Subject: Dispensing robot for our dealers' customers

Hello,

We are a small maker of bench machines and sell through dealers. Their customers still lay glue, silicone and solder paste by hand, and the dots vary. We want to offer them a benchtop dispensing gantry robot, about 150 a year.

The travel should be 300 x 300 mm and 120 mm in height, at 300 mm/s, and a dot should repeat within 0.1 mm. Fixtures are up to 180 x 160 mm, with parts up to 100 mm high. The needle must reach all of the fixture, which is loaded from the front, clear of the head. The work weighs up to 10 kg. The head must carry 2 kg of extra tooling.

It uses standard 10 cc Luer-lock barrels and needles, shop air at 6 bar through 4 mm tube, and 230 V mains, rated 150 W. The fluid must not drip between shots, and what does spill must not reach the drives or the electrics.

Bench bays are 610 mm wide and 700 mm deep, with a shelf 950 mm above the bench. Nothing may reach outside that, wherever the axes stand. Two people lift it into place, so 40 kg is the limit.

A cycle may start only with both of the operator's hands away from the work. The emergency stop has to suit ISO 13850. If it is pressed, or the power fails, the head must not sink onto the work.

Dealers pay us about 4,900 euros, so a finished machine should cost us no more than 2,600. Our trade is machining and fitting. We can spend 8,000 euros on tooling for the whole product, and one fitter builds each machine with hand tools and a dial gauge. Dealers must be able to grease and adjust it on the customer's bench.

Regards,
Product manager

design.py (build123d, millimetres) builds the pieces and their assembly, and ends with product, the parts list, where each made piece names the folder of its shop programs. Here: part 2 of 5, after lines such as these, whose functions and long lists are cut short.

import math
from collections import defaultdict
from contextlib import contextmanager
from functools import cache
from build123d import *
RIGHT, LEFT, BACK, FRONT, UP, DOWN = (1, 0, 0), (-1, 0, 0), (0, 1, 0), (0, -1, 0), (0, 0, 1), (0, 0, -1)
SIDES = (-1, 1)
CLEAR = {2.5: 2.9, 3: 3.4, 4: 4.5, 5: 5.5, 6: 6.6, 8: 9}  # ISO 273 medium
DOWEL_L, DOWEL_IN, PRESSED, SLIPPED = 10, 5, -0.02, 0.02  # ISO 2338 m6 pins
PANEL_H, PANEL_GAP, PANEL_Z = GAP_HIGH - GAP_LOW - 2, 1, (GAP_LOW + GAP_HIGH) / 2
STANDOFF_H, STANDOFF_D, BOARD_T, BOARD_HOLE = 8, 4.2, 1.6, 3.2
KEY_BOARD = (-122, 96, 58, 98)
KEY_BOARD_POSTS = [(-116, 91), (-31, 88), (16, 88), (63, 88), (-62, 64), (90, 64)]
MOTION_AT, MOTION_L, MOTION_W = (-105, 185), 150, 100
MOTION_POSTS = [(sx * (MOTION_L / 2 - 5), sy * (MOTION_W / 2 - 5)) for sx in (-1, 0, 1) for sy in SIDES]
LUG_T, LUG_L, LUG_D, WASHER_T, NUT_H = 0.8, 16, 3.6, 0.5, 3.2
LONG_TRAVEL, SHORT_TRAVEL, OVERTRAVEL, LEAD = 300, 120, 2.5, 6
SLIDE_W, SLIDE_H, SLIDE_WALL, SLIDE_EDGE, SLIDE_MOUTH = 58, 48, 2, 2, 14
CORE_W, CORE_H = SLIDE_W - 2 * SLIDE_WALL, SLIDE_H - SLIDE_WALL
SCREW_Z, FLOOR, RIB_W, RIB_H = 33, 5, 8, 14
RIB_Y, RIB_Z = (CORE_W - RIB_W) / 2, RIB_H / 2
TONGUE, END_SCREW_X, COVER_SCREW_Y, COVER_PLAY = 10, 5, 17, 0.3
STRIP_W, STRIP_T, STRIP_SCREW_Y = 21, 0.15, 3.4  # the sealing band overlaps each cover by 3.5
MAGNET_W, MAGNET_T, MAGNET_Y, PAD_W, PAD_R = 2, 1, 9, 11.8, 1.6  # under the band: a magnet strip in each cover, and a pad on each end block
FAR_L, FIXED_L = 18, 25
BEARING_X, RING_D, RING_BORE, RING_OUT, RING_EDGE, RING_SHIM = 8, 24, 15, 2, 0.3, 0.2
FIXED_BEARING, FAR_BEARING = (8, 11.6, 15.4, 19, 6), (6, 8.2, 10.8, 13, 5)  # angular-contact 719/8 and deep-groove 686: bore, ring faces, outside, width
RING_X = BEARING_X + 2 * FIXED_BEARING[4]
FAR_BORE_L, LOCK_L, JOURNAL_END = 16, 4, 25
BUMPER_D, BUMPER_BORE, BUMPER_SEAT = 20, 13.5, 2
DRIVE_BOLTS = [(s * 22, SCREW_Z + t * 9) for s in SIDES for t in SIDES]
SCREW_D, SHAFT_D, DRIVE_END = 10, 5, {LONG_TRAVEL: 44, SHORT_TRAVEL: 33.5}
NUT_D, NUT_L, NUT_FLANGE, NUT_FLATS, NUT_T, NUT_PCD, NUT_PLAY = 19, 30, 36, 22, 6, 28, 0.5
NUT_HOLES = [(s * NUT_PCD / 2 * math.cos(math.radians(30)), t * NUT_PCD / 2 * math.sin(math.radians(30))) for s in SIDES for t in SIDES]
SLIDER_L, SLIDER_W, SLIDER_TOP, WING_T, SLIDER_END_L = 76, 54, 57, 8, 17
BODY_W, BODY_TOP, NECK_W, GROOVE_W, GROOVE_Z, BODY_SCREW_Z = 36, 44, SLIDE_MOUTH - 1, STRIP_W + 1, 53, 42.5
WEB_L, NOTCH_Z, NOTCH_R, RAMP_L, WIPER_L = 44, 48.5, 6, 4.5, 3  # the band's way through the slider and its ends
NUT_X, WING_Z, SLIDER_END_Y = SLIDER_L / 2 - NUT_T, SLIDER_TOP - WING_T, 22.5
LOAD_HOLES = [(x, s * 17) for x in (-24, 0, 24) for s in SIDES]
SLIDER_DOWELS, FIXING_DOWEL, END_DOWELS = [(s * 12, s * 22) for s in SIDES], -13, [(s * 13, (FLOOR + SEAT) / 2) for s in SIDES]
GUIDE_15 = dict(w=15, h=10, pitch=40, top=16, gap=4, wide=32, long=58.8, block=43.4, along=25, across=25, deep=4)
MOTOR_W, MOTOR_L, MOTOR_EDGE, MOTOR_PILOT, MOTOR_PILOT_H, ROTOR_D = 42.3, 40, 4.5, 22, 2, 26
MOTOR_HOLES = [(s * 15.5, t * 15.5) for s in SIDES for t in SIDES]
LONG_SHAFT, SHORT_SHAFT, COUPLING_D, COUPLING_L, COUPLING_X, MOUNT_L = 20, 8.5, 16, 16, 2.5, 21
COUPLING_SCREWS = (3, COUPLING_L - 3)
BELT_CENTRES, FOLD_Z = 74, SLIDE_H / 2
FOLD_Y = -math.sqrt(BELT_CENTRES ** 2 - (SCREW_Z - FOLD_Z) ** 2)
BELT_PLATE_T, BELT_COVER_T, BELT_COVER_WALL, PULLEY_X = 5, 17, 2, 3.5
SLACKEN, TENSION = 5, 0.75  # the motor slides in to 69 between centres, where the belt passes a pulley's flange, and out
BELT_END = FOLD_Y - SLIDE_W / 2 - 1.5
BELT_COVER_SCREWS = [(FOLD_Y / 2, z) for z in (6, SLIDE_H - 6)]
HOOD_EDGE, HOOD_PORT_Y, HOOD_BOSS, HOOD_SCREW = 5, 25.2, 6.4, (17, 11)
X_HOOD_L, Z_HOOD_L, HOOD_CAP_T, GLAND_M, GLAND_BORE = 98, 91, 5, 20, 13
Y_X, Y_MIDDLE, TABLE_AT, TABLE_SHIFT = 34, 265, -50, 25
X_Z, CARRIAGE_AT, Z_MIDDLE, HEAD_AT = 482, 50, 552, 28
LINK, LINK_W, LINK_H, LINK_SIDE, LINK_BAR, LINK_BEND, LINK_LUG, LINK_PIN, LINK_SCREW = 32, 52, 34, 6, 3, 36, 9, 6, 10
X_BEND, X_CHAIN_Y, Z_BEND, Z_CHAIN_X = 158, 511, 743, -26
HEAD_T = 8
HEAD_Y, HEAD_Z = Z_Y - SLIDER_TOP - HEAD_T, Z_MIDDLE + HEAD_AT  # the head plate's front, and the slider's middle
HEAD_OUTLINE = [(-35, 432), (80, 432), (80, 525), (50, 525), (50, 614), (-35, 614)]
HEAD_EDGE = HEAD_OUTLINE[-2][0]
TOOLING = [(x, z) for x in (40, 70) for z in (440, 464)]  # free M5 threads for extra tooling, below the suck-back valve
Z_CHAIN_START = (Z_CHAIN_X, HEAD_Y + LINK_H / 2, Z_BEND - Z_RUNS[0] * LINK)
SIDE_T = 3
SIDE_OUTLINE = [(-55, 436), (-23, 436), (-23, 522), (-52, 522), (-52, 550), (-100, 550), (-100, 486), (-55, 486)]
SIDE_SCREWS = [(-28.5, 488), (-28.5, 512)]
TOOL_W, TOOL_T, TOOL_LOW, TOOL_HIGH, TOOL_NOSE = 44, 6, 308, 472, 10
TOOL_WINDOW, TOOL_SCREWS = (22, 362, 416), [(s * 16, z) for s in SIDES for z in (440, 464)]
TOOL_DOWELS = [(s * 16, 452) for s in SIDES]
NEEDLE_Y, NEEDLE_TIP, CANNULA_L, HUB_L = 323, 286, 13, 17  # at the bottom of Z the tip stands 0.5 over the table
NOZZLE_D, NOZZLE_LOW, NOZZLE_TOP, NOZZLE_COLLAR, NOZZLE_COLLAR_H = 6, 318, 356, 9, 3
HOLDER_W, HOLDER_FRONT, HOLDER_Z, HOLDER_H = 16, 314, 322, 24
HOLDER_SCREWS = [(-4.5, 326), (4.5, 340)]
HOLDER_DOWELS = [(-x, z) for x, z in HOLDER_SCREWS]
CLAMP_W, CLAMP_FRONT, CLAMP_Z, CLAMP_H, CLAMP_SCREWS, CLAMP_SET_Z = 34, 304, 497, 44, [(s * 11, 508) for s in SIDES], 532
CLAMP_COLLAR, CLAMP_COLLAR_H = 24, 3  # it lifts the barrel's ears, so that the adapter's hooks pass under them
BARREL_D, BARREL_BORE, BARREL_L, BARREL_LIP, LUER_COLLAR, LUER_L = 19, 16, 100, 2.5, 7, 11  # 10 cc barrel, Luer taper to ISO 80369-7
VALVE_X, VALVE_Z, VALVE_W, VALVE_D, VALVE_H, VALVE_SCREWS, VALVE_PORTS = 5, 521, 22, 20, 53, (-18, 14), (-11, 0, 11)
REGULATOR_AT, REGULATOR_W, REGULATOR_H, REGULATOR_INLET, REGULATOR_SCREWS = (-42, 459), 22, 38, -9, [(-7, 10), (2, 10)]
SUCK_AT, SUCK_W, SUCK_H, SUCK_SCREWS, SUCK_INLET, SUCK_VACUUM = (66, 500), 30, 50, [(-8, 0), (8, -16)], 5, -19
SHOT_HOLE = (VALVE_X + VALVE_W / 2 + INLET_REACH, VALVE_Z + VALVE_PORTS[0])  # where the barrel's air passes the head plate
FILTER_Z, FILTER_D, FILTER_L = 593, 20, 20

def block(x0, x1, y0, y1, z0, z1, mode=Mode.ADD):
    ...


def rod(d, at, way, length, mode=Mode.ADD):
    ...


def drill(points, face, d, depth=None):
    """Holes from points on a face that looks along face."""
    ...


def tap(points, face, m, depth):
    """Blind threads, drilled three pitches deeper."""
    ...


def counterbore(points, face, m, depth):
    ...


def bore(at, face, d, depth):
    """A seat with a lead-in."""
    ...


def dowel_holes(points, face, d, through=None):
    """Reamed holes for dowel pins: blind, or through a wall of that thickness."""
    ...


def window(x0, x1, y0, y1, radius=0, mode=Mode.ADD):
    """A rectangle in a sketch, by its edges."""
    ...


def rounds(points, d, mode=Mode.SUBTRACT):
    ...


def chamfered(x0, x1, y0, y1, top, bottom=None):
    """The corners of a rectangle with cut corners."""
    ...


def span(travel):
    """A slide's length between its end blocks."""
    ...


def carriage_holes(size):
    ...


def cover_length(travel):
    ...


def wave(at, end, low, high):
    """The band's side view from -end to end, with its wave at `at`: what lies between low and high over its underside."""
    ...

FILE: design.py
def strip_screws(travel):
    return [(s * (span(travel) / 2 + END_SCREW_X), t * STRIP_SCREW_Y) for s in SIDES for t in SIDES]


def cover_strip(travel, at):
    """The sealing band is cut flat. Magnets hold it on both covers, and the slider lifts it in an elastic wave that travels with it; it peels back for greasing."""
    with BuildPart() as strip:
        extrude(wave(at, cover_length(travel) / 2, 0, STRIP_T), amount=STRIP_W / 2, both=True)
        drill([(*p, 0) for p in strip_screws(travel)], DOWN, CLEAR[3])
    return strip.part


def make_long_strip():
    return cover_strip(LONG_TRAVEL, TABLE_AT)


def make_short_strip():
    return cover_strip(SHORT_TRAVEL, HEAD_AT)


def end_block(length):
    """x = 0 is the inner face; the side covers lie on its tongue, the band on the pad between them."""
    with BuildPart() as end:
        with BuildSketch(Plane.YZ) as tongue:
            Polygon(*chamfered(-CORE_W / 2, CORE_W / 2, 0, CORE_H, 1.5, 0), align=None)
            window(-PAD_W / 2, PAD_W / 2, CORE_H, SLIDE_H)
            fillet(tongue.vertices().filter_by(lambda v: abs(v.X) < PAD_W and abs(v.Y - CORE_H) < 0.1), PAD_R)
        extrude(amount=TONGUE)
        with BuildSketch(Plane.YZ.offset(TONGUE)):
            Polygon(*chamfered(-SLIDE_W / 2, SLIDE_W / 2, 0, SLIDE_H, SLIDE_EDGE, 0), align=None)
        extrude(amount=length - TONGUE)
        bore((0, 0, SCREW_Z), LEFT, BUMPER_D, BUMPER_SEAT)
        counterbore([(length, s * RIB_Y, RIB_Z) for s in SIDES], RIGHT, 4, length - 12)
        tap([(END_SCREW_X, s * COVER_SCREW_Y, CORE_H) for s in SIDES], UP, 3, 7.5)
        tap([(END_SCREW_X, s * STRIP_SCREW_Y, SLIDE_H) for s in SIDES], UP, 3, 5.7)
        dowel_holes([(0, *p) for p in END_DOWELS], LEFT, 3 + SLIPPED)
    return end.part


def make_far_block():
    with BuildPart() as far:
        add(end_block(FAR_L))
        bore((BUMPER_SEAT, 0, SCREW_Z), LEFT, FAR_BEARING[3] + 0.02, FAR_BORE_L - BUMPER_SEAT)  # the 686 floats in it
    return far.part


def make_bearing_block():
    with BuildPart() as fixed:
        add(end_block(FIXED_L))
        drill([(0, 0, SCREW_Z)], LEFT, RING_BORE)
        bore((FIXED_L, 0, SCREW_Z), RIGHT, RING_D, FIXED_L - RING_X + 0.3)
        bore((RING_X - 0.3, 0, SCREW_Z), RIGHT, FIXED_BEARING[3], RING_X - 0.3 - BEARING_X)  # H7 for a matched pair of 719/8
        drill([(0, y, z) for y, z in DRIVE_BOLTS], LEFT, CLEAR[4])
    return fixed.part


def make_bearing_ring():
    """It clamps the outer rings, with a shim that is chosen at assembly, and centres the belt plate or motor mount."""
    with BuildPart() as ring:
        rod(RING_D - 0.04, (0, 0, 0), UP, FIXED_L - RING_X + RING_OUT - RING_SHIM)
        chamfer(ring.edges().filter_by(GeomType.CIRCLE), RING_EDGE)
        drill([(0, 0, 0)], DOWN, RING_BORE)
    return ring.part


def make_slider():
    floor = FLOOR + GUIDE_15["top"]
    with BuildPart() as slider:
        block(-SLIDER_L / 2, NUT_X, -BODY_W / 2, BODY_W / 2, floor, BODY_TOP)
        block(-SLIDER_L / 2, NUT_X, -NECK_W / 2, NECK_W / 2, BODY_TOP, WING_Z)
        block(-SLIDER_L / 2, SLIDER_L / 2, -SLIDER_W / 2, SLIDER_W / 2, WING_Z, SLIDER_TOP)
        block(-SLIDER_L, SLIDER_L, -GROOVE_W / 2, GROOVE_W / 2, GROOVE_Z, SLIDER_TOP, Mode.SUBTRACT)
        with BuildSketch(Plane.XY.offset(NOTCH_Z)):  # where the band comes up and goes down
            window(WEB_L / 2, SLIDER_L, -GROOVE_W / 2, GROOVE_W / 2, NOTCH_R)
            mirror(about=Plane.YZ)
        extrude(amount=SLIDER_TOP, mode=Mode.SUBTRACT)
        drill([(NUT_X, 0, SCREW_Z)], RIGHT, SCREW_D + 2)
        bore((NUT_X, 0, SCREW_Z), RIGHT, NUT_D + NUT_PLAY, NUT_L + 1)  # the ball nut finds the screw's line before its flange is tightened
        tap([(NUT_X, y, SCREW_Z + z) for y, z in NUT_HOLES], RIGHT, 3, 7.5)
        counterbore([(*p, SLIDER_TOP) for p in carriage_holes("15")], UP, 3, SLIDER_TOP - BODY_SCREW_Z)
        drill([(*p, SLIDER_TOP) for p in LOAD_HOLES], UP, 4, WING_T)
        dowel_holes([(*p, SLIDER_TOP) for p in SLIDER_DOWELS], UP, 4 + PRESSED, WING_T)
        for s in SIDES:
            tap([(s * SLIDER_L / 2, t * SLIDER_END_Y, WING_Z + WING_T / 2) for t in SIDES], (s, 0, 0), 2.5, 6)
    return slider.part


def make_slider_end():
    """x = 0 lies on the slider's end, z = 0 on the covers. Its ramp lifts the band, and its lip lays it back on the magnets."""
    low, way = WING_Z - SLIDE_H, (-SLIDER_L / 2, 2 * SLIDER_L)
    with BuildPart() as under:
        extrude(wave(*way, -WING_T, 0), amount=GROOVE_W / 2, both=True)
        block(RAMP_L, SLIDER_L, -SLIDER_W, SLIDER_W, -WING_T, WING_T, Mode.INTERSECT)
    with BuildPart() as end:
        block(0, SLIDER_END_L, -SLIDER_W / 2, SLIDER_W / 2, low, low + WING_T - 0.4)
        fillet(end.edges().filter_by(Axis.Z).group_by(Axis.X)[-1], 1)
        block(SLIDER_END_L - WIPER_L, SLIDER_END_L, -GROOVE_W / 2, GROOVE_W / 2, 0, low)
        extrude(wave(*way, -0.25, STRIP_T + 0.35), amount=GROOVE_W / 2, both=True, mode=Mode.SUBTRACT)
        add(under.part, mode=Mode.SUBTRACT)
        counterbore([(SLIDER_END_L, s * SLIDER_END_Y, low + WING_T / 2) for s in SIDES], RIGHT, 2.5, SLIDER_END_L - 7)
    return end.part


def belt_outline():
    return chamfered(BELT_END, SLIDE_W / 2, 0, SLIDE_H, SLIDE_EDGE)


def make_belt_plate():
    """x = 0 lies on the bearing block; the motor's slots tension the belt."""
    with BuildPart() as plate:
        with BuildSketch(Plane.YZ):
            Polygon(*belt_outline(), align=None)
            with Locations((FOLD_Y + (SLACKEN - TENSION) / 2, FOLD_Z)):
                SlotCenterToCenter(SLACKEN + TENSION, MOTOR_PILOT + 0.1, mode=Mode.SUBTRACT)
                with Locations(*MOTOR_HOLES):
                    SlotCenterToCenter(SLACKEN + TENSION, CLEAR[3], mode=Mode.SUBTRACT)  # NEMA 17
        extrude(amount=BELT_PLATE_T)
        bore((0, 0, SCREW_Z), LEFT, RING_D, RING_OUT)
        drill([(0, 0, SCREW_Z)], LEFT, PULLEY_FD + 2)
        drill([(0, y, z) for y, z in DRIVE_BOLTS], LEFT, 4)
        drill([(0, y, z) for y, z in BELT_COVER_SCREWS], LEFT, 3)
        drill([(0, FOLD_Y + s * HOOD_PORT_Y, FOLD_Z) for s in SIDES], LEFT, CLEAR[3])
    return plate.part


def make_belt_cover():
    wall = BELT_COVER_WALL
    with BuildPart() as cover:
        with BuildSketch(Plane.YZ):
            Polygon(*belt_outline(), align=None)
        extrude(amount=BELT_COVER_T)
        with BuildSketch(Plane.YZ) as room:
            window(BELT_END + wall, SLIDE_W / 2 - wall, wall, SLIDE_H - wall)
            with Locations(*[(y, z + math.copysign(5, z - FOLD_Z)) for y, z in BELT_COVER_SCREWS]):
                SlotCenterToCenter(10, 9, rotation=90, mode=Mode.SUBTRACT)
            fillet(room.vertices().filter_by(lambda v: abs(v.Y - FOLD_Z) > FOLD_Z - wall - 0.1), 3.2)
        extrude(amount=BELT_COVER_T - 1.5, mode=Mode.SUBTRACT)
        counterbore([(BELT_COVER_T, y, z) for y, z in BELT_COVER_SCREWS], RIGHT, 3, 5.5)
    return cover.part


def hood_outline(inset=0):
    return chamfered(inset - SLIDE_W / 2, SLIDE_W / 2 - inset, inset - SLIDE_H / 2, SLIDE_H / 2 - inset, HOOD_EDGE - 0.6 * inset)


def hood(length):
    """The motor cover's profile along x, with a screw rib in each side."""
    with BuildPart() as cover:
        with BuildSketch(Plane.YZ):
            Polygon(*hood_outline(), align=None)
            Polygon(*hood_outline(SLIDE_WALL), align=None, mode=Mode.SUBTRACT)
            with Locations(*[(s * HOOD_PORT_Y, 0) for s in SIDES]):
                RectangleRounded(HOOD_BOSS, HOOD_BOSS, 1)
        extrude(amount=length)
        tap([(length, s * HOOD_PORT_Y, 0) for s in SIDES], RIGHT, 3, 8.5)
    return cover.part


def make_x_motor_cover():
    with BuildPart() as cover:
        add(hood(X_HOOD_L))
        tap([(0, s * HOOD_PORT_Y, 0) for s in SIDES], LEFT, 3, 8.5)
    return cover.part


def make_z_motor_cover():
    with BuildPart() as cover:
        add(hood(Z_HOOD_L))
        drill([(HOOD_SCREW[0], 0, HOOD_SCREW[1])], BACK, CLEAR[3])
    return cover.part


def make_motor_cap():
    with BuildPart() as cap:
        with BuildSketch(Plane.YZ):
            Polygon(*hood_outline(), align=None)
        extrude(amount=HOOD_CAP_T)
        drill([(0, s * HOOD_PORT_Y, 0) for s in SIDES], LEFT, CLEAR[3])
        drill([(0, 0, 0)], LEFT, GLAND_M)  # M20 x 1.5
    return cap.part


def make_motor_mount():
    """Along x from the bearing block, about the screw's axis."""
    side = CORE_W / 2 - 0.2
    with BuildPart() as mount:
        with BuildSketch(Plane.YZ):
            Polygon(*hood_outline(SLIDE_WALL + 0.2), align=None)
            with Locations(*[(s * side, 0) for s in SIDES]):
                RectangleRounded(12, 9, 4.4, mode=Mode.SUBTRACT)  # for the cover's screw ribs
        extrude(amount=MOUNT_L)
        bore((MOUNT_L, 0, 0), RIGHT, MOTOR_PILOT + 0.05, MOUNT_L)  # NEMA 17
        bore((0, 0, 0), LEFT, RING_D, RING_OUT)
        counterbore([(0, y, z) for y, z in MOTOR_HOLES], LEFT, 3, MOUNT_L - 12)
        tap([(0, y, z - SCREW_Z) for y, z in DRIVE_BOLTS], LEFT, 4, 11.5)
        drill([(COUPLING_X + COUPLING_SCREWS[1], 0, SLIDE_H / 2)], UP, 5.5, SLIDE_H / 2)  # for the coupling's key
        for s in SIDES:
            tap([(HOOD_SCREW[0], s * side, HOOD_SCREW[1])], (0, s, 0), 3, 5.5)
    return mount.part


# ---------------------------------------------------------------- head: plates lie on z = 0, with the Z slider's middle at the origin

def on_head(points, z):
    return [(x, y - HEAD_Z, z) for x, y in points]


def make_head_plate():
    with BuildPart() as plate:
        with BuildSketch() as face:
            Polygon(*[p[:2] for p in on_head(HEAD_OUTLINE, 0)], align=None)
            inside = [p[:2] for p in on_head([HEAD_OUTLINE[3]], 0)]
            fillet(face.vertices().filter_by(lambda v: (round(v.X), round(v.Y)) in inside), 4.5)
        extrude(amount=HEAD_T)
        drill([(y, x, 0) for x, y in LOAD_HOLES], DOWN, CLEAR[4])
        dowel_holes([(-y, x, 0) for x, y in SLIDER_DOWELS], DOWN, 4 + SLIPPED)
        counterbore(on_head(CLAMP_SCREWS, 0), DOWN, 4, 4.5)
        drill(on_head(TOOL_SCREWS + SIDE_SCREWS, 0), DOWN, 4)
        drill(on_head([(SUCK_AT[0] + x, SUCK_AT[1] + z) for x, z in SUCK_SCREWS], 0), DOWN, 3)
        drill(on_head([SHOT_HOLE], 0), DOWN, 6.5)
        drill(on_head(TOOLING, 0), DOWN, 5)
        dowel_holes(on_head(TOOL_DOWELS, HEAD_T), UP, 3 + PRESSED)
        tap([(HEAD_EDGE, FILTER_Z - HEAD_Z, HEAD_T / 2)], RIGHT, 3, 7)
    return plate.part


def make_tool_plate():
    with BuildPart() as plate:
        with BuildSketch(), Locations((0, -HEAD_Z)):
            Polygon(*chamfered(-TOOL_W / 2, TOOL_W / 2, TOOL_LOW, TOOL_HIGH, 1, TOOL_NOSE), align=None)
            window(-TOOL_WINDOW[0] / 2, TOOL_WINDOW[0] / 2, *TOOL_WINDOW[1:], 3.2, Mode.SUBTRACT)
        extrude(amount=TOOL_T)
        drill(on_head(TOOL_SCREWS, 0), DOWN, CLEAR[4])
        drill(on_head(HOLDER_SCREWS, 0), DOWN, CLEAR[3])
        dowel_holes(on_head(TOOL_DOWELS, 0), DOWN, 3 + SLIPPED, TOOL_T)
        dowel_holes(on_head(HOLDER_DOWELS, TOOL_T), UP, 3 + SLIPPED, TOOL_T)
    return plate.part


def z_chain_screws():
    return [(Z_CHAIN_X - CARRIAGE_AT + s * LINK_SCREW, Z_CHAIN_START[2] + LINK / 2) for s in SIDES]


def regulator_screws():
    return [(REGULATOR_AT[0] + x, REGULATOR_AT[1] + z) for x, z in REGULATOR_SCREWS]


def make_head_bracket():
    with BuildPart() as bracket:
        with BuildSketch() as face:
            with Locations((0, -HEAD_Z)):
                Polygon(*SIDE_OUTLINE, align=None)
                fillet(face.vertices(), 2)
                rounds(SIDE_SCREWS, CLEAR[4])
                rounds(z_chain_screws() + regulator_screws(), CLEAR[3])
                rounds([(REGULATOR_AT[0], REGULATOR_AT[1] + REGULATOR_INLET)], 12.5)
        extrude(amount=SIDE_T)
    return bracket.part


def make_barrel_clamp():
    """About the barrel's axis, standing on z = 0."""
    front, back = CLAMP_FRONT - NEEDLE_Y, HEAD_Y - NEEDLE_Y
    with BuildPart() as clamp:
        block(-CLAMP_W / 2, CLAMP_W / 2, front, back, 0, CLAMP_H)
        rod(CLAMP_COLLAR, (0, 0, CLAMP_H), UP, CLAMP_COLLAR_H)
        bore((0, 0, CLAMP_H + CLAMP_COLLAR_H), UP, BARREL_D + 0.2, CLAMP_H + CLAMP_COLLAR_H)
        tap([(x, back, z - CLAMP_Z) for x, z in CLAMP_SCREWS], BACK, 4, 8)
        tap([(VALVE_X, front, VALVE_Z + z - CLAMP_Z) for z in VALVE_SCREWS], FRONT, 3, 6)
        drill([(CLAMP_W / 2, 0, CLAMP_SET_Z - CLAMP_Z)], RIGHT, 4, CLAMP_W / 2)
    return clamp.part


def make_needle_holder():
    """About the needle's axis, standing on z = 0."""
    front, back = HOLDER_FRONT - NEEDLE_Y, HEAD_Y - TOOL_T - NEEDLE_Y
    with BuildPart() as holder:
        block(-HOLDER_W / 2, HOLDER_W / 2, front, back, 0, HOLDER_H)
        bore((0, 0, HOLDER_H), UP, NOZZLE_D + 0.02, HOLDER_H)
        tap([(x, back, z - HOLDER_Z) for x, z in HOLDER_SCREWS], BACK, 3, 7)
        dowel_holes([(x, back, z - HOLDER_Z) for x, z in HOLDER_DOWELS], BACK, 3 + PRESSED)
        drill([(0, front, HOLDER_H / 2)], FRONT, 3, -front)
    return holder.part


def make_key_board():
    with BuildPart() as board:
        with BuildSketch(), Locations((0, -PANEL_Z)):
            window(*KEY_BOARD)
            rounds(KEY_BOARD_POSTS, BOARD_HOLE)
        extrude(amount=BOARD_T)
    return board.part


def make_motion_board():
    with BuildPart() as board:
        with BuildSketch():
            Rectangle(MOTION_L, MOTION_W)
            rounds(MOTION_POSTS, BOARD_HOLE)
        extrude(amount=BOARD_T)
    return board.part


# ---------------------------------------------------------------- catalogue units

# Emergency stop, 16 mm
STOP_D = 16  # threaded body in the hole
STOP_COLLAR = 20  # collar diameter
STOP_COLLAR_H = 5  # collar height
STOP_HEAD = 30  # mushroom head diameter
STOP_HEAD_H = 14  # head height
STOP_RISE = 27  # head's top above the panel, without a key
STOP_TRAVEL = 4  # travel to the latch
STOP_KEY_D = 0  # lock barrel in the head, 0 for twist release
STOP_PANEL = 2  # panel thickness that it is drawn for
STOP_MAX_PANEL = 3.5  # thickest panel
STOP_NUT = 20  # fixing ring diameter
STOP_NUT_H = 4  # fixing ring height
STOP_DEEP = 28  # depth behind the panel's front, without solder tabs
STOP_BLOCK_W = 8.8  # width of one contact block
STOP_BLOCK_L = 17.8  # length of the contact blocks
STOP_BLOCKS = 2  # contact blocks side by side
STOP_SCREW = 0  # head of a terminal screw, turned from behind (0: solder tabs)
STOP_TERM_W = 2.8  # solder tab's width (0: screw terminals)
STOP_TERM_T = 0.5  # solder tab's thickness
STOP_TERM_L = 6  # solder tab's length


def make_stop_body():
    with BuildPart() as body:
        Cylinder(STOP_COLLAR / 2, STOP_COLLAR_H, align=(Align.CENTER, Align.CENTER, Align.MIN))
        fillet(body.edges().group_by(Axis.Z)[-1], 1.2)
        Cylinder(STOP_D / 2, STOP_MAX_PANEL + STOP_NUT_H + 2, rotation=(180, 0, 0), align=(Align.CENTER, Align.CENTER, Align.MIN))
        with Locations((0, 0, STOP_COLLAR_H)):
            Cylinder(0.41 * STOP_D + 0.15, 2 * STOP_TRAVEL + 2, mode=Mode.SUBTRACT)  # the head's stem slides here
    return body.part


def make_stop_head():
    with BuildPart() as head:
        with Locations((0, 0, STOP_RISE - STOP_HEAD_H / 2)):
            Cylinder(STOP_HEAD / 2, STOP_HEAD_H)
        fillet(head.edges().group_by(Axis.Z)[-1], 0.5 * STOP_HEAD_H)
        fillet(head.edges().group_by(Axis.Z)[0], 1.5)
        with Locations((0, 0, STOP_COLLAR_H - 0.8)):
            Cylinder(0.41 * STOP_D, STOP_RISE - STOP_COLLAR_H - 2, align=(Align.CENTER, Align.CENTER, Align.MIN))
        if STOP_KEY_D:
            with Locations((0, 0, STOP_RISE - 1)):
                Cylinder(STOP_KEY_D / 2, 5, align=(Align.CENTER, Align.CENTER, Align.MIN))
            with Locations((0, 0, STOP_RISE + 4)):
                Box(2, 0.55 * STOP_KEY_D, 6, mode=Mode.SUBTRACT)  # keyway
        else:
            with BuildSketch(Plane.XY.offset(STOP_RISE)):  # arrows that show the way to turn
                for a in (0, 120, 240):
                    SlotArc(CenterArc((0, 0), 0.19 * STOP_HEAD, a, 60), 0.035 * STOP_HEAD)
                    with Locations(Location((0.19 * STOP_HEAD * math.cos(math.radians(a)), 0.19 * STOP_HEAD * math.sin(math.radians(a)), 0), (0, 0, a + 30))):
                        RegularPolygon(0.07 * STOP_HEAD, 3)
            extrude(amount=-0.7, mode=Mode.SUBTRACT)
    return head.part


def make_stop_nut():
    with BuildPart() as nut:
        with Locations((0, 0, -STOP_PANEL - STOP_NUT_H / 2)):
            Cylinder(STOP_NUT / 2, STOP_NUT_H)
            with PolarLocations(STOP_NUT / 2, 12):
                Cylinder(0.05 * STOP_NUT, STOP_NUT_H, mode=Mode.SUBTRACT)
            Cylinder(STOP_D / 2, STOP_NUT_H, mode=Mode.SUBTRACT)
    return nut.part


def make_stop_contacts():
    top = -STOP_MAX_PANEL - STOP_NUT_H - 2
    with BuildPart() as contacts:
        with Locations((0, 0, top - 3)):
            Box(STOP_COLLAR, STOP_COLLAR, 6)  # coupling on the body's end
        fillet(contacts.edges().filter_by(Axis.Z), 2)
        with Locations((0, 0, (top - 6 - STOP_DEEP) / 2)):
            with GridLocations(STOP_BLOCK_W, 0, STOP_BLOCKS, 1):
                Box(STOP_BLOCK_W - 0.3, STOP_BLOCK_L, STOP_DEEP + top - 6)
        if STOP_SCREW:
            with GridLocations(STOP_BLOCK_W, STOP_BLOCK_L, STOP_BLOCKS, 2):
                with Locations((0, 0, 8 - STOP_DEEP)):
                    Box(4.5, 12, 4.5, mode=Mode.SUBTRACT)  # the wire goes in at the block's end
            with GridLocations(STOP_BLOCK_W, STOP_BLOCK_L - 10, STOP_BLOCKS, 2):
                with Locations((0, 0, -STOP_DEEP)):
                    Cylinder(STOP_SCREW / 2 + 0.5, 6, mode=Mode.SUBTRACT)
                with Locations((0, 0, 2.2 - STOP_DEEP)):
                    Cylinder(STOP_SCREW / 2, 2.4)  # terminal screw, sunk
                with Locations((0, 0, 1 - STOP_DEEP)):
                    Box(STOP_SCREW, 1, 1.6, mode=Mode.SUBTRACT)
        else:
            with Locations((0, 0, -STOP_DEEP - STOP_TERM_L / 2)):
                with GridLocations(STOP_BLOCK_W, STOP_BLOCK_L - 1.6 * STOP_TERM_W, STOP_BLOCKS, 2):
                    Box(STOP_TERM_W, STOP_TERM_T, STOP_TERM_L)
    return contacts.part


# Start button, 16 mm
START_BARREL = 16  # barrel thread, major diameter
START_HEAD = 18  # head diameter
START_HEAD_H = 6  # head height
START_BUTTON = 15  # button diameter
START_RAISE = 3  # how far the button stands above the head
START_TRAVEL = 2.5  # button travel
START_THREAD_L = 15  # threaded length behind the panel's front
START_DEPTH = 26  # depth behind the panel's front, without the tabs
START_TABS = [[-4.0, 0], [0, 0], [4.0, 0]]  # tabs' places, x and y
START_TAB_L = 7  # tab length
START_NUT = 18  # nut across flats
START_PANEL = 2  # panel thickness for which the nut is drawn
START_RING = []  # diameter of the light ring, on lit sizes


def make_start_body():
    with BuildPart() as body:
        with Locations((0, 0, START_HEAD_H / 2)):
            Cylinder(START_HEAD / 2, START_HEAD_H)
        chamfer(body.edges().sort_by(Axis.Z)[-1], 0.8)
        with Locations((0, 0, -START_THREAD_L / 2)):
            Cylinder(START_BARREL / 2, START_THREAD_L)
        with Locations((0, 0, -START_DEPTH / 2)):
            Cylinder(START_BARREL / 2 - 1, START_DEPTH)  # plastic switch block
        with Locations(*[(x, y, -START_DEPTH - START_TAB_L / 2) for x, y in START_TABS]):
            Box(0.5, 2.2 if START_BARREL < 14 else 2.8, START_TAB_L)
        with Locations(*[Location((x, y, -START_DEPTH - START_TAB_L + 2), (0, 90, 0)) for x, y in START_TABS]):
            Cylinder(0.6, 1, mode=Mode.SUBTRACT)
        for ring in START_RING:  # light ring round the button
            with Locations((0, 0, START_HEAD_H)):
                Cylinder(ring / 2, 0.5, mode=Mode.SUBTRACT)
        with Locations((0, 0, START_HEAD_H - 2.6 - START_TRAVEL)):
            Cylinder(START_BUTTON / 2 + 0.1, 9, align=(Align.CENTER, Align.CENTER, Align.MIN), mode=Mode.SUBTRACT)
    return body.part


def make_start_button():
    with BuildPart() as button:
        with Locations((0, 0, START_HEAD_H - 2.5)):
            Cylinder(START_BUTTON / 2, 2.5 + START_RAISE, align=(Align.CENTER, Align.CENTER, Align.MIN))
        fillet(button.edges().sort_by(Axis.Z)[-1], 0.25)
    return button.part


def make_start_nut():
    with BuildPart() as nut:
        with BuildSketch(Plane.XY.offset(-START_PANEL)):
            RegularPolygon(START_NUT / 2, 6, major_radius=False)
            Circle(START_BARREL / 2 + 0.04, mode=Mode.SUBTRACT)
        extrude(amount=-3)
    return nut.part


# Pressure gauge, G1/8: the compact kind, with a short stem
GAUGE_D = 39  # outside diameter of the case
GAUGE_DEPTH = 20  # depth of the case
GAUGE_TD = 9.73  # thread diameter
GAUGE_PITCH = 0.907  # thread pitch
GAUGE_TL = 10  # length of the stud with its tip
GAUGE_TIP = 2  # length of the tip that centres the washer
GAUGE_TIPD = 4  # diameter of the tip
GAUGE_SW = 14  # across the spanner flats
GAUGE_NECK = 5  # from the thread's shoulder to the back of the case
GAUGE_REST = 135  # pointer at zero, anticlockwise from the top


def make_gauge_stem():
    down, up = (Align.CENTER, Align.CENTER, Align.MAX), (Align.CENTER, Align.CENTER, Align.MIN)
    with BuildPart() as stem:
        Box(GAUGE_SW, GAUGE_SW, GAUGE_NECK, align=up)  # the spanner flats
        Cylinder(GAUGE_TD / 2, GAUGE_TL - GAUGE_TIP, align=down)
        chamfer(stem.edges().group_by(Axis.Z)[0], GAUGE_PITCH / 2)
        Cylinder(GAUGE_TIPD / 2, GAUGE_TL, align=down)
        Cylinder(GAUGE_TIPD / 4, GAUGE_TL + 2, align=down, mode=Mode.SUBTRACT)
    return stem.part


def make_gauge_case():
    up = (Align.CENTER, Align.CENTER, Align.MIN)
    with BuildPart() as case:
        with Locations((0, 0, GAUGE_NECK)):
            Cylinder(GAUGE_D / 2 - 1, GAUGE_DEPTH, align=up)
        fillet(case.edges().group_by(Axis.Z)[0], 2)
        with Locations((0, 0, GAUGE_NECK + GAUGE_DEPTH - 6)):
            Cylinder(GAUGE_D / 2, 6, align=up)  # the ring that holds the window
        fillet(case.edges().group_by(Axis.Z)[-1], 0.9)
        with Locations((0, 0, GAUGE_NECK + GAUGE_DEPTH - 5)):
            Cylinder(GAUGE_D / 2 - 2.5, 5, align=up, mode=Mode.SUBTRACT)
    return case.part


def make_gauge_dial():
    with BuildPart() as dial:
        with BuildSketch(Plane.XY.offset(GAUGE_NECK + GAUGE_DEPTH - 5)):
            Circle(GAUGE_D / 2 - 2.6)
            with PolarLocations(GAUGE_D * 0.385, 51, -45, 270, endpoint=True):
                Rectangle(GAUGE_D * 0.03, GAUGE_D * 0.005, mode=Mode.SUBTRACT)  # the printed scale, drawn as slits
            with PolarLocations(GAUGE_D * 0.37, 11, -45, 270, endpoint=True):
                Rectangle(GAUGE_D * 0.06, GAUGE_D * 0.012, mode=Mode.SUBTRACT)
            Circle(0.6, mode=Mode.SUBTRACT)
        extrude(amount=0.5)
    return dial.part


def make_gauge_pointer():
    with BuildPart() as pointer:
        with BuildSketch(Plane.XY.offset(GAUGE_NECK + GAUGE_DEPTH - 4.3)):
            Circle(GAUGE_D * 0.05)
            with Locations(Location((0, 0, 0), (0, 0, GAUGE_REST))):
                Polygon((-GAUGE_D * 0.025, -GAUGE_D * 0.13), (GAUGE_D * 0.025, -GAUGE_D * 0.13), (GAUGE_D * 0.004, GAUGE_D * 0.36), (-GAUGE_D * 0.004, GAUGE_D * 0.36), align=None)
        extrude(amount=0.5)
        rod(1.2, (0, 0, GAUGE_NECK + GAUGE_DEPTH - 5), UP, 1)  # its arbor
    return pointer.part


# Power supply
SUPPLY_L = 159  # length
SUPPLY_W = 97  # width
SUPPLY_H = 30  # height
SUPPLY_HOLES = [[-58.5, -38.5], [-58.5, 38.5], [58.5, -38.5], [58.5, 38.5]]  # threaded holes in the base, x and y
SUPPLY_THREAD = 3  # their thread
SUPPLY_SCREW_IN = 2  # how deep a screw may enter the base
SUPPLY_ENDS = 7  # screw terminals
SUPPLY_PITCH = 9.5  # terminals, centre to centre
SUPPLY_STEP = 17  # length of the terminals' end
SUPPLY_VENTS = [16, 10]  # ventilation holes along and across
SUPPLY_VENT_X = -8.5  # middle of the ventilation holes
SUPPLY_FAN = []  # fan diameter; none if it cools by itself

def make_supply():
    edge = SUPPLY_L / 2 - SUPPLY_STEP  # the cover ends here, the terminals begin
    side = -SUPPLY_W / 2 + 3 + SUPPLY_ENDS * SUPPLY_PITCH / 2  # middle of the terminals
    low = Align.CENTER, Align.CENTER, Align.MIN
    with BuildPart() as supply:
        with Locations((-SUPPLY_STEP / 2, 0, 0)):
            Box(SUPPLY_L - SUPPLY_STEP, SUPPLY_W, SUPPLY_H, align=low)
        Box(SUPPLY_L, SUPPLY_W, 1.5, align=low)
        with Locations((edge + SUPPLY_STEP / 2 - 1, side, 0)):
            Box(SUPPLY_STEP - 2, SUPPLY_ENDS * SUPPLY_PITCH + 1.5, SUPPLY_H - 13, align=low)
        with Locations(*[(edge + SUPPLY_STEP / 2 - 1, side + (k - SUPPLY_ENDS / 2) * SUPPLY_PITCH, 0) for k in range(SUPPLY_ENDS + 1)]):
            Box(SUPPLY_STEP - 2, 1.5, SUPPLY_H - 5, align=low)
        with Locations(*[(edge + SUPPLY_STEP / 2, side + (k + 0.5 - SUPPLY_ENDS / 2) * SUPPLY_PITCH, SUPPLY_H - 13) for k in range(SUPPLY_ENDS)]):
            Cylinder(SUPPLY_PITCH * 0.35, 2.5, align=low)  # terminal screws
        with Locations(*[(edge + SUPPLY_STEP / 2, side + (k + 0.5 - SUPPLY_ENDS / 2) * SUPPLY_PITCH, SUPPLY_H - 10.5) for k in range(SUPPLY_ENDS)]):
            Box(SUPPLY_PITCH * 0.6, 1, 1.6, mode=Mode.SUBTRACT)
        with Locations(Location((edge, SUPPLY_W / 2 - 5, SUPPLY_H / 2), (0, 90, 0))):
            Cylinder(2.5, 4, align=low)  # trims the output voltage
        with Locations((SUPPLY_VENT_X, 0, SUPPLY_H)):
            with GridLocations(8, 8, *SUPPLY_VENTS):
                Cylinder(2.5, 2, mode=Mode.SUBTRACT)
        for fan in SUPPLY_FAN:
            with BuildSketch(Plane.XY.offset(SUPPLY_H)):
                with Locations((-SUPPLY_L / 2 + fan / 2 + 8, 0)):
                    for r in (1, 0.78, 0.56):
                        Circle(r * fan / 2)
                        Circle(r * fan / 2 - 4, mode=Mode.SUBTRACT)
                    Rectangle(fan, 3, mode=Mode.SUBTRACT)
                    Rectangle(3, fan, mode=Mode.SUBTRACT)
            extrude(amount=-1, mode=Mode.SUBTRACT)
        with Locations(*[(x, y, 0) for x, y in SUPPLY_HOLES]):
            Cylinder(SUPPLY_THREAD / 2, SUPPLY_SCREW_IN, align=low, mode=Mode.SUBTRACT)
    return supply.part


def make_terminal_cover():
    edge = SUPPLY_L / 2 - SUPPLY_STEP
    with BuildPart() as cover:
        with Locations((edge + 0.3, -SUPPLY_W / 2 + 3 + SUPPLY_ENDS * SUPPLY_PITCH / 2, SUPPLY_H - 0.5)):
            Box(SUPPLY_STEP - 0.3, SUPPLY_ENDS * SUPPLY_PITCH + 1.5, 1.2, align=(Align.MIN, Align.CENTER, Align.MAX))
        with Locations((SUPPLY_L / 2, -SUPPLY_W / 2 + 3 + SUPPLY_ENDS * SUPPLY_PITCH / 2, SUPPLY_H - 0.5)):
            Box(1.2, SUPPLY_ENDS * SUPPLY_PITCH + 1.5, 7, align=(Align.MAX, Align.CENTER, Align.MAX))
    return cover.part


# Mains inlet
INLET_W = 50  # overall width
INLET_H = 51.5  # overall height
INLET_CORE = 31  # width of the flange without its screw lugs
INLET_T = 3  # flange thickness
INLET_CUT_W = 27.5  # cut-out width
INLET_CUT_H = 47.5  # cut-out height
INLET_CUT_R = 2  # largest corner radius of the cut-out
INLET_SCREWS = [-20, 20]  # screws from the middle, along x; none if it snaps in
INLET_SCREW = 3.4  # screw hole, countersunk for M3
INLET_CLIPS = []  # sides with a snap, -1 and 1; none if it is screwed
INLET_PANEL = 5  # panel thickness (snap-in: exact, screwed: the most)
INLET_INLET_Y = -13.5  # middle of the inlet from the middle of the cut-out
INLET_FUSE_Y = [0.3]  # middle of the fuse drawer; none without a fuse
INLET_SWITCH_Y = 14  # middle of the switch
INLET_TILT = 9  # the rocker's tilt to either side
INLET_BEHIND = 24  # depth of the body behind the panel's outside
INLET_TAB = 4.8  # tab width, 0.8 thick
INLET_TAB_L = 8  # tab length


def make_inlet():
    floor = INLET_T - 16.5  # the pins stand on it
    with BuildPart() as inlet:
        with BuildSketch():
            RectangleRounded(INLET_CORE, INLET_H, 2)
            for x in INLET_SCREWS:
                with Locations((x, 0)):
                    Circle(INLET_W / 2 - abs(x))
            make_hull()
        extrude(amount=INLET_T)
        with BuildSketch():
            RectangleRounded(INLET_CUT_W - 0.4, INLET_CUT_H - 0.4, INLET_CUT_R + 0.3)
        extrude(amount=-INLET_BEHIND)
        with BuildSketch(Plane.XY.offset(INLET_T)):
            with Locations((0, INLET_INLET_Y)):
                Polygon((-12.3, -8.3), (12.3, -8.3), (12.3, 3.3), (7.3, 8.3), (-7.3, 8.3), (-12.3, 3.3), align=None)
        extrude(amount=-16.5, mode=Mode.SUBTRACT)
        with Locations((-7, INLET_INLET_Y - 2, floor - 0.5), (7, INLET_INLET_Y - 2, floor - 0.5), (0, INLET_INLET_Y + 2, floor - 0.5)):
            Box(2, 4, 15.5, align=(Align.CENTER, Align.CENTER, Align.MIN))
        with Locations((-7, INLET_INLET_Y - 2, -INLET_BEHIND), (7, INLET_INLET_Y - 2, -INLET_BEHIND), (0, INLET_INLET_Y + 2, -INLET_BEHIND), *[(x, INLET_SWITCH_Y + y, -INLET_BEHIND) for x in (-4, 4) for y in (-3.5, 3.5)]):
            Box(0.8, INLET_TAB, 2 * INLET_TAB_L)
        with Locations((0, INLET_SWITCH_Y, INLET_T)):
            Box(19.2, 13, 18, mode=Mode.SUBTRACT)  # the rocker's well
        for x in INLET_SCREWS:
            with Locations((x, 0, INLET_T)):
                CounterSinkHole(INLET_SCREW / 2, 3.2)
        for side in INLET_CLIPS:  # snaps that spring out behind the panel
            with BuildSketch(Plane.XZ):
                Polygon((side * (INLET_CUT_W / 2 - 0.5), -INLET_PANEL - 0.1), (side * (INLET_CUT_W / 2 + 1), -INLET_PANEL - 0.1), (side * (INLET_CUT_W / 2 - 0.5), -INLET_PANEL - 7), align=None)
            extrude(amount=4, both=True)
        for y in INLET_FUSE_Y:
            with BuildSketch(Plane.XY.offset(INLET_T)):
                with Locations((0, y)):
                    Rectangle(24, 8)
                    Rectangle(23, 7, mode=Mode.SUBTRACT)
                with Locations((0, y - 3)):
                    Rectangle(7, 2)  # notch to pull the drawer out
            extrude(amount=-1.5, mode=Mode.SUBTRACT)
    return inlet.part


def make_inlet_rocker():
    with BuildPart() as rocker:
        with BuildSketch(Plane.XZ):
            Polygon((-8.8, 3.2), (0, 1.8), (8.8, 3.2), (8.2, -3), (-8.2, -3), align=None)
        extrude(amount=6.3, both=True)
    return rocker.part.moved(Location((0, INLET_SWITCH_Y, INLET_T - 1), (0, -INLET_TILT, 0)))


# Fan
FAN_S = 60  # side of the square frame
FAN_T = 25  # depth of the frame
FAN_P = 50  # pitch of the four screw holes
FAN_HOLE = 4.3  # screw hole
FAN_FL = 4  # thickness of each of the two flanges
FAN_BORE = 57  # air duct's inner diameter
FAN_HUB = 31  # rotor hub's diameter
FAN_BLADES = 7  # blades
FAN_ARMS = 3  # struts that hold the motor
FAN_ARM = 3  # depth of the struts
FAN_WIRE = 1.2  # lead's outer diameter


def make_fan_frame():
    with BuildPart() as frame:
        with BuildSketch(Plane.XY, Plane.XY.offset(FAN_T - FAN_FL)):
            RectangleRounded(FAN_S, FAN_S, (FAN_S - FAN_P) * 0.42)
        extrude(amount=FAN_FL)
        with Locations((0, 0, FAN_T / 2)):
            Cylinder(FAN_S / 2 - 0.2, FAN_T)
            Cylinder(FAN_BORE / 2, FAN_T, mode=Mode.SUBTRACT)
        with Locations((0, 0, FAN_ARM / 2)):
            Cylinder(FAN_HUB / 2, FAN_ARM)  # motor's base, with the circuit board inside
        reach = (FAN_BORE + 1 - FAN_HUB) / 2 + 1
        for k in range(FAN_ARMS):
            with Locations(Location((0, 0, 0), (0, 0, 360 / FAN_ARMS * k - 90)) * Location((FAN_HUB / 2 - 1 + reach / 2, 0, FAN_ARM / 2))):
                Box(reach, 2 * FAN_WIRE + 1.4, FAN_ARM)
        with Locations(*[(x, y, FAN_T / 2) for x in (-FAN_P / 2, FAN_P / 2) for y in (-FAN_P / 2, FAN_P / 2)]):
            Cylinder(FAN_HOLE / 2, FAN_T, mode=Mode.SUBTRACT)
        with Locations((0, -FAN_HUB / 2 + 1 - FAN_S / 2, FAN_WIRE / 2)):
            Box(2 * FAN_WIRE + 0.1, FAN_S, FAN_WIRE + 0.1, mode=Mode.SUBTRACT)  # the leads' channel, out through the flange
    return frame.part


def make_fan_rotor():
    low, high = FAN_ARM + 0.4, FAN_T - 0.5
    tall, tip = high - low - 0.8, FAN_BORE / 2 - 0.012 * FAN_S - 0.1
    with BuildPart() as blade:
        for r, lean in ((FAN_HUB / 2 - 0.6, 48), (tip + 2, 28)):
            c, s = math.cos(math.radians(lean)), math.sin(math.radians(lean))
            half = tall / s / 2 * 0.94
            with BuildSketch(Plane((r, 0, (low + high) / 2), (0, c, s), (1, 0, 0))):
                with BuildLine():
                    ThreePointArc((-half, 0), (0, half * 0.14 + 0.5 + FAN_S / 150), (half, 0))
                    ThreePointArc((half, 0), (0, half * 0.14), (-half, 0))
                make_face()
        loft()
        with Locations((0, 0, (low + high) / 2)):
            Cylinder(tip, high - low, mode=Mode.INTERSECT)
    with BuildPart() as rotor:
        with Locations((0, 0, (low + high) / 2)):
            Cylinder(FAN_HUB / 2, high - low)
        fillet(rotor.edges().group_by(Axis.Z)[-1], FAN_HUB * 0.04)
        for k in range(FAN_BLADES):
            add(blade.part.rotate(Axis.Z, 360 / FAN_BLADES * k))
    return rotor.part


# GT2 pulley
PULLEY_TEETH = 20  # teeth
PULLEY_OD = 12.22  # diameter over the teeth
PULLEY_DEPTH = 0.75  # groove depth
PULLEY_TOP = 1.3  # groove width at the mouth
PULLEY_BOT = 1.12  # groove width at the bottom
PULLEY_ROUND = 0.5  # groove corner radius
PULLEY_FACE = 7  # width between the flanges
PULLEY_FD = 16  # flange diameter
PULLEY_FT = 1  # flange thickness
PULLEY_HUB = 16  # hub diameter
PULLEY_HUBL = 7  # hub length
PULLEY_L = 16  # length overall
PULLEY_BORE = 5  # bore, H8
PULLEY_KEYW = 0  # keyway width, 0 if none
PULLEY_KEYH = 0  # keyway depth in the hub, 0 if none
PULLEY_SCREW = 3  # set screw thread
PULLEY_SCREWL = 5  # set screw length
PULLEY_SOCKET = 1.5  # hexagon key across flats


def make_pulley():
    with BuildSketch() as groove:
        Polygon((0.3, PULLEY_TOP / 2), (-PULLEY_DEPTH, PULLEY_BOT / 2), (-PULLEY_DEPTH, -PULLEY_BOT / 2), (0.3, -PULLEY_TOP / 2), align=None)
        fillet(groove.vertices().sort_by(Axis.X)[:2], PULLEY_ROUND)
    with BuildPart() as pulley:
        with Locations((0, 0, PULLEY_HUBL)):
            Cylinder(PULLEY_OD / 2 - PULLEY_DEPTH - 0.4, PULLEY_L - PULLEY_HUBL, align=(Align.CENTER, Align.CENTER, Align.MIN))
        with Locations((0, 0, PULLEY_HUBL), (0, 0, PULLEY_L - PULLEY_FT)):
            Cylinder(PULLEY_FD / 2, PULLEY_FT, align=(Align.CENTER, Align.CENTER, Align.MIN))
        Cylinder(PULLEY_HUB / 2, PULLEY_HUBL, align=(Align.CENTER, Align.CENTER, Align.MIN))
        Cylinder(PULLEY_BORE / 2, 3 * PULLEY_L, mode=Mode.SUBTRACT)
        if PULLEY_KEYW:
            with Locations((PULLEY_BORE / 4 + PULLEY_KEYH / 2, 0, 0)):
                Box(PULLEY_BORE / 2 + PULLEY_KEYH, PULLEY_KEYW, 3 * PULLEY_L, mode=Mode.SUBTRACT)
        for turn in (0, 90):  # threaded holes for the set screws
            with Locations(Location((0, 0, PULLEY_HUBL / 2), (0, 0, turn)) * Location((0, 0, 0), (0, 90, 0))):
                Cylinder(PULLEY_SCREW / 2 + 0.03, PULLEY_HUB, align=(Align.CENTER, Align.CENTER, Align.MIN), mode=Mode.SUBTRACT)
        with BuildSketch(Plane.XY.offset(PULLEY_HUBL + PULLEY_FT)):
            Circle(PULLEY_OD / 2)
            Circle(PULLEY_OD / 2 - PULLEY_DEPTH - 0.4, mode=Mode.SUBTRACT)
            with PolarLocations(PULLEY_OD / 2, PULLEY_TEETH):
                add(groove.sketch, mode=Mode.SUBTRACT)
        extrude(amount=PULLEY_FACE)
    return pulley.part


def make_pulley_set_screws():
    with BuildPart() as screws:
        for turn, start in ((0, PULLEY_BORE / 2 + PULLEY_KEYH), (90, PULLEY_BORE / 2)):  # one bears on the key, if any, the other on the shaft
            with BuildSketch(Plane(Location((0, 0, PULLEY_HUBL / 2), (0, 0, turn)) * Location((start, 0, 0), (0, 90, 0)))):
                Circle(PULLEY_SCREW / 2)
            extrude(amount=PULLEY_SCREWL)
            with BuildSketch(Plane(Location((0, 0, PULLEY_HUBL / 2), (0, 0, turn)) * Location((start + PULLEY_SCREWL, 0, 0), (0, 90, 0)))):
                RegularPolygon(PULLEY_SOCKET / 2, 6, major_radius=False)
            extrude(amount=-PULLEY_SCREWL / 2, mode=Mode.SUBTRACT)
    return screws.part


# GT2 belt
BELT_PITCH = 2  # tooth pitch
BELT_W = 6  # belt width
BELT_TEETH = 94  # teeth in the whole loop
BELT_BACK = 0.376  # back of the belt, outside the pitch line
BELT_PLD = 0.254  # land between the teeth, inside the pitch line
BELT_TOOTH = [[0.216, 0.706], [0.481, 0.471], [0.68, 0]]  # half a tooth's outline: along the belt from its middle, depth below the land
BELT_N1 = 20  # teeth of pulley 1
BELT_N2 = 20  # teeth of pulley 2
BELT_C = BELT_CENTRES  # distance between the pulleys' axes
BELT_GAP = 0  # gap between the ends of an open belt, in the lower run; 0 for an endless belt


def belt_helper(s, h):
    # the point that lies s along the loop, clockwise from the top of pulley 1, and h outside the pitch line
    r1, r2 = BELT_N1 * BELT_PITCH / (2 * math.pi), BELT_N2 * BELT_PITCH / (2 * math.pi)
    a = math.asin((r1 - r2) / BELT_C)
    run = BELT_C * math.cos(a)
    if s < run:  # upper run
        return (r1 + h) * math.sin(a) + s * math.cos(a), (r1 + h) * math.cos(a) - s * math.sin(a)
    s -= run
    if s < r2 * (math.pi - 2 * a):  # round pulley 2
        t = math.pi / 2 - a - s / r2
        return BELT_C + (r2 + h) * math.cos(t), (r2 + h) * math.sin(t)
    s -= r2 * (math.pi - 2 * a)
    if s < run:  # lower run
        return BELT_C + (r2 + h) * math.sin(a) - s * math.cos(a), -(r2 + h) * math.cos(a) - s * math.sin(a)
    t = a - math.pi / 2 - (s - run) / r1  # round pulley 1
    return (r1 + h) * math.cos(t), (r1 + h) * math.sin(t)


def make_belt():
    half = [(u, -BELT_PLD - depth) for u, depth in BELT_TOOTH]
    inside = [belt_helper((k + 0.5) * BELT_PITCH + u, h) for k in range(BELT_TEETH) for u, h in [(-u, h) for u, h in half[::-1]] + half]
    a = math.asin((BELT_N1 - BELT_N2) * BELT_PITCH / (2 * math.pi * BELT_C))
    r1, r2 = [n * BELT_PITCH / (2 * math.pi) + BELT_BACK for n in (BELT_N1, BELT_N2)]
    top1, top2 = (r1 * math.sin(a), r1 * math.cos(a)), (BELT_C + r2 * math.sin(a), r2 * math.cos(a))
    with BuildPart() as belt:
        with BuildLine(Plane.XY.offset(-BELT_W / 2)) as back:  # the smooth back
            Line(top1, top2)
            ThreePointArc(top2, (BELT_C + r2, 0), (top2[0], -top2[1]))
            Line((top2[0], -top2[1]), (top1[0], -top1[1]))
            ThreePointArc((top1[0], -top1[1]), (-r1, 0), top1)
        extrude(Face(back.wire(), [Wire.make_polygon([(x, y, -BELT_W / 2) for x, y in inside])]), amount=BELT_W, dir=(0, 0, 1))
        if BELT_GAP:  # the ends of an open belt
            with Locations((BELT_C / 2, -(r1 + r2) / 2, 0)):
                Box(BELT_GAP, r1 + r2 - 4 * BELT_BACK, BELT_W, mode=Mode.SUBTRACT)
    return belt.part


# Pendant socket
SOCKET_RING = 7  # pins on the circle
SOCKET_MID = 1  # pins in the middle, 0 or 1
SOCKET_PC = 7.6  # pins' circle
SOCKET_PIND = 1  # pin diameter
SOCKET_THREAD = 16  # thread, pitch 1 mm
SOCKET_FRONT = 11.5  # from the panel's back to the front end
SOCKET_FLANGE = 19  # flange diameter
SOCKET_FT = 2.5  # flange thickness
SOCKET_REAR = 16  # diameter behind the flange
SOCKET_BACK = 7.5  # from the panel's back to the insert's end
SOCKET_CUP = 4.5  # length of the solder cups
SOCKET_L = 23.5  # length overall
SOCKET_INSIDE = 13.2  # bore for the plug
SOCKET_NUT = 18  # nut across flats
SOCKET_NUTT = 2  # nut thickness


def make_socket_shell():
    with BuildPart() as shell:
        with BuildSketch(Plane.XY.offset(-SOCKET_BACK)):
            Circle(SOCKET_REAR / 2)
        extrude(amount=SOCKET_BACK)
        with BuildSketch(Plane.XY.offset(-SOCKET_FT)):
            Circle(SOCKET_FLANGE / 2)
        extrude(amount=SOCKET_FT)
        with BuildSketch():
            Circle(SOCKET_THREAD / 2)
        extrude(amount=SOCKET_FRONT)
        chamfer(shell.faces().sort_by(Axis.Z)[-1].edges(), 0.4)
        Cylinder(SOCKET_INSIDE / 2, 3 * SOCKET_L, mode=Mode.SUBTRACT)
        with Locations((0, SOCKET_INSIDE / 2, 0)):  # the slot for the plug's key
            Box(2.2, 1.2, SOCKET_FRONT + 1, align=(Align.CENTER, Align.CENTER, Align.MIN), mode=Mode.SUBTRACT)
    return shell.part


def make_socket_insert():
    with BuildPart() as insert:
        with Locations((0, 0, -SOCKET_BACK)):
            Cylinder(SOCKET_INSIDE / 2 + 0.02, SOCKET_BACK + 1, align=(Align.CENTER, Align.CENTER, Align.MIN))
        with PolarLocations(SOCKET_PC / 2, SOCKET_RING, start_angle=90 + 180 / SOCKET_RING):
            Cylinder(SOCKET_PIND / 2 - 0.01, 3 * SOCKET_L, mode=Mode.SUBTRACT)
        if SOCKET_MID:
            Cylinder(SOCKET_PIND / 2 - 0.01, 3 * SOCKET_L, mode=Mode.SUBTRACT)
    return insert.part


def make_socket_pins():
    with BuildPart() as pins:
        with BuildSketch(Plane.XY.offset(-SOCKET_BACK - SOCKET_CUP)) as ends:
            with PolarLocations(SOCKET_PC / 2, SOCKET_RING, start_angle=90 + 180 / SOCKET_RING):
                Circle(SOCKET_PIND / 2)
            if SOCKET_MID:
                Circle(SOCKET_PIND / 2)
        extrude(amount=SOCKET_L - 2)
        chamfer(pins.faces().group_by(Axis.Z)[-1].edges(), 0.2 * SOCKET_PIND)
        with BuildSketch(Plane.XY.offset(-SOCKET_BACK - SOCKET_CUP)):  # hollow ends for the solder
            with PolarLocations(SOCKET_PC / 2, SOCKET_RING, start_angle=90 + 180 / SOCKET_RING):
                Circle(0.32 * SOCKET_PIND)
            if SOCKET_MID:
                Circle(0.32 * SOCKET_PIND)
        extrude(amount=SOCKET_CUP - 0.5, mode=Mode.SUBTRACT)
    return pins.part


def make_socket_nut():
    with BuildPart() as nut:
        with BuildSketch(Plane.XY.offset(2)):
            RegularPolygon(SOCKET_NUT / 2, 6, major_radius=False)
            Circle(SOCKET_THREAD / 2 + 0.04, mode=Mode.SUBTRACT)
        extrude(amount=SOCKET_NUTT)
    return nut.part


# Strain relief bush
GRIP_HOLE = 12  # panel hole, diameter
GRIP_FLATS = 10.8  # panel hole, across its two flats
GRIP_PANEL = 2.4  # thickest panel; the thinnest is 0.8
GRIP_HEAD = 15  # head, largest width
GRIP_HEAD_T = 6.4  # head stands out from the panel
GRIP_LENGTH = 16  # length in all
GRIP_CORD_W = 6  # cord width
GRIP_CORD_H = 6  # cord height; equal to the width if round


def make_strain_relief():
    tail, corner = GRIP_LENGTH - GRIP_HEAD_T, min(GRIP_CORD_W, GRIP_CORD_H) / 2 - 0.01
    with BuildPart() as bushing:
        Cylinder(GRIP_HOLE / 2 - 0.1, GRIP_PANEL + 0.1, align=(Align.CENTER, Align.CENTER, Align.MAX))
        with Locations((0, 0, -tail)):
            Cone(GRIP_HOLE / 2 - 0.9, GRIP_HOLE / 2 + 0.5, tail - GRIP_PANEL - 0.1, align=(Align.CENTER, Align.CENTER, Align.MIN))  # snaps behind the panel
        Box(2 * GRIP_HOLE, GRIP_FLATS - 0.2, 2 * GRIP_LENGTH, mode=Mode.INTERSECT)
        with BuildSketch():
            Circle(GRIP_HEAD / 2)
            Rectangle(GRIP_HEAD, GRIP_FLATS + 2.4, mode=Mode.INTERSECT)
        extrude(amount=GRIP_HEAD_T)
        fillet(bushing.faces().sort_by(Axis.Z)[-1].edges(), 0.8)
        with BuildSketch(Plane.XY.offset(-tail)):
            RectangleRounded(GRIP_CORD_W, GRIP_CORD_H, corner)
        extrude(amount=GRIP_LENGTH, mode=Mode.SUBTRACT)
        for y, z in ((0.5, -tail), (-0.5, -0.35 * tail), (0.5, 0.4 * GRIP_HEAD_T)):
            with BuildSketch(Plane.XY.offset(z)):
                with Locations((0, y)):
                    RectangleRounded(GRIP_CORD_W, GRIP_CORD_H, corner)
            extrude(amount=0.4 * tail, mode=Mode.SUBTRACT)  # what stays between are the ridges that bend and grip the cord
        with Locations((0, 0, -tail)):
            Box(2 * GRIP_HOLE, 0.3, tail, align=(Align.CENTER, Align.CENTER, Align.MIN), mode=Mode.SUBTRACT)  # split between the halves
        with Locations((0, 0, 0)):
            Box(GRIP_HEAD, 0.3, GRIP_HEAD_T, align=(Align.MAX, Align.CENTER, Align.MIN), mode=Mode.SUBTRACT)  # the other side of the head is the hinge
    return bushing.part


# Thumb screw
THUMB_D = 4  # thread diameter, major
THUMB_PITCH = 0.7  # thread pitch, coarse
THUMB_L = 10  # length under the head or collar
THUMB_HEAD = 16  # head diameter
THUMB_K = 3.5  # height of the knurled disc
THUMB_H = 3.5  # height over the seat, with the collar
THUMB_COLLAR = 8  # collar diameter; hidden in the disc in the low form
THUMB_N = 46  # grooves of the knurl


def make_thumb_screw():
    top = (Align.CENTER, Align.CENTER, Align.MAX)
    with BuildPart() as screw:
        with Locations((0, 0, THUMB_H)):
            Cylinder(THUMB_HEAD / 2, THUMB_K, align=top)
        chamfer(screw.edges(), THUMB_K * 0.12)
        with Locations((0, 0, THUMB_H - THUMB_K / 2)), PolarLocations(THUMB_HEAD / 2, THUMB_N):
            Box(0.6, 0.6, THUMB_K, rotation=(0, 0, 45), mode=Mode.SUBTRACT)  # straight knurl
        with Locations((0, 0, THUMB_H - THUMB_K / 2)):
            Cylinder(THUMB_COLLAR / 2, THUMB_H - THUMB_K / 2, align=top)
        Cylinder(THUMB_D / 2, THUMB_L, align=top)
        chamfer(screw.faces().sort_by(Axis.Z)[0].edges(), THUMB_PITCH * 0.6)
    return screw.part


# ---------------------------------------------------------------- other bought parts

HEADS = {"ISO4762": {2.5: (4.5, 2.5, 2), 3: (5.5, 3, 2.5), 4: (7, 4, 3), 5: (8.5, 5, 4), 6: (10, 6, 5), 8: (13, 8, 6)},  # across, high, key
         "ISO7380": {3: (5.7, 1.65, 2), 4: (7.6, 2.2, 2.5), 5: (9.5, 2.75, 3)}, "ISO10642": {3: (6.72, 0, 2), 5: (11.2, 0, 3), 6: (13.44, 0, 4)}, "ISO4026": {3: (3, 0, 1.5)}}


def hexagon(flats, at, way, length, mode=Mode.ADD):
    with BuildSketch(Plane(at, z_dir=way), mode=Mode.PRIVATE) as face:
        RegularPolygon(flats / 2, 6, major_radius=False)
    extrude(face.sketch, amount=length, dir=way, mode=mode)


@cache
def make_screw(standard, m, length):
    """z = 0 is the face that bears on the work; the top, on countersunk and set screws."""
    across, high, key = HEADS[standard][m]
    r, tip = m / 2, 0.12 * m
    with BuildPart() as screw:
        with BuildSketch(Plane.XZ):
            with BuildLine():
                shank = [(0, high), (0, -length), (r - tip, -length), (r, tip - length)]
                if standard == "ISO4762":
                    Polyline(*shank, (r, 0), (across / 2, 0), (across / 2, 0.9 * high), (across / 2 - 0.1 * high, high), close=True)
                elif standard == "ISO7380":
                    Polyline((0.4 * m, high), *shank, (r, 0), (across / 2, 0), (across / 2, 0.15 * high))
                    ThreePointArc((across / 2, 0.15 * high), (0.36 * across, 0.68 * high), (0.4 * m, high))
                else:
                    Polyline(*shank, (r, r - across / 2), *([(across / 2, 0)] if across > m else []), close=True)
            make_face()
        revolve(axis=Axis.Z)
        hexagon(key, (0, 0, high), DOWN, 0.55 * high or 0.45 * m, Mode.SUBTRACT)
    return screw.part


def tube(outside, inside, length):
    with BuildPart() as ring:
        rod(outside, (0, 0, 0), UP, length)
        drill([(0, 0, 0)], DOWN, inside)
    return ring.part


def hex_nut(m, flats, high):
    with BuildPart() as nut:
        hexagon(flats, (0, 0, 0), UP, high)
        drill([(0, 0, 0)], DOWN, m)
    return nut.part


def make_nut():
    return hex_nut(4, 7, NUT_H)


def insert_nut(m, flats, high, collar):
    with BuildPart() as nut:
        add(hex_nut(m, flats, high - collar))
        rod(0.94 * flats, (0, 0, 0), UP, high)
        drill([(0, 0, 0)], DOWN, m)
    return nut.part


def make_nylon_insert_nut_3():
    return insert_nut(3, 5.5, 4, 1.6)


def make_nylon_insert_nut_4():
    return insert_nut(4, 7, 5, 1.8)


def make_clinch_nut():
    with BuildPart() as nut:
        rod(6.3, (0, 0, 0), UP, 1.5)
        rod(STANDOFF_D, (0, 0, 0), DOWN, 0.9)
        drill([(0, 0, 0)], UP, 3)
    return nut.part


def make_bearing_shim():
    return tube(RING_D - 0.1, 17.1, RING_SHIM)
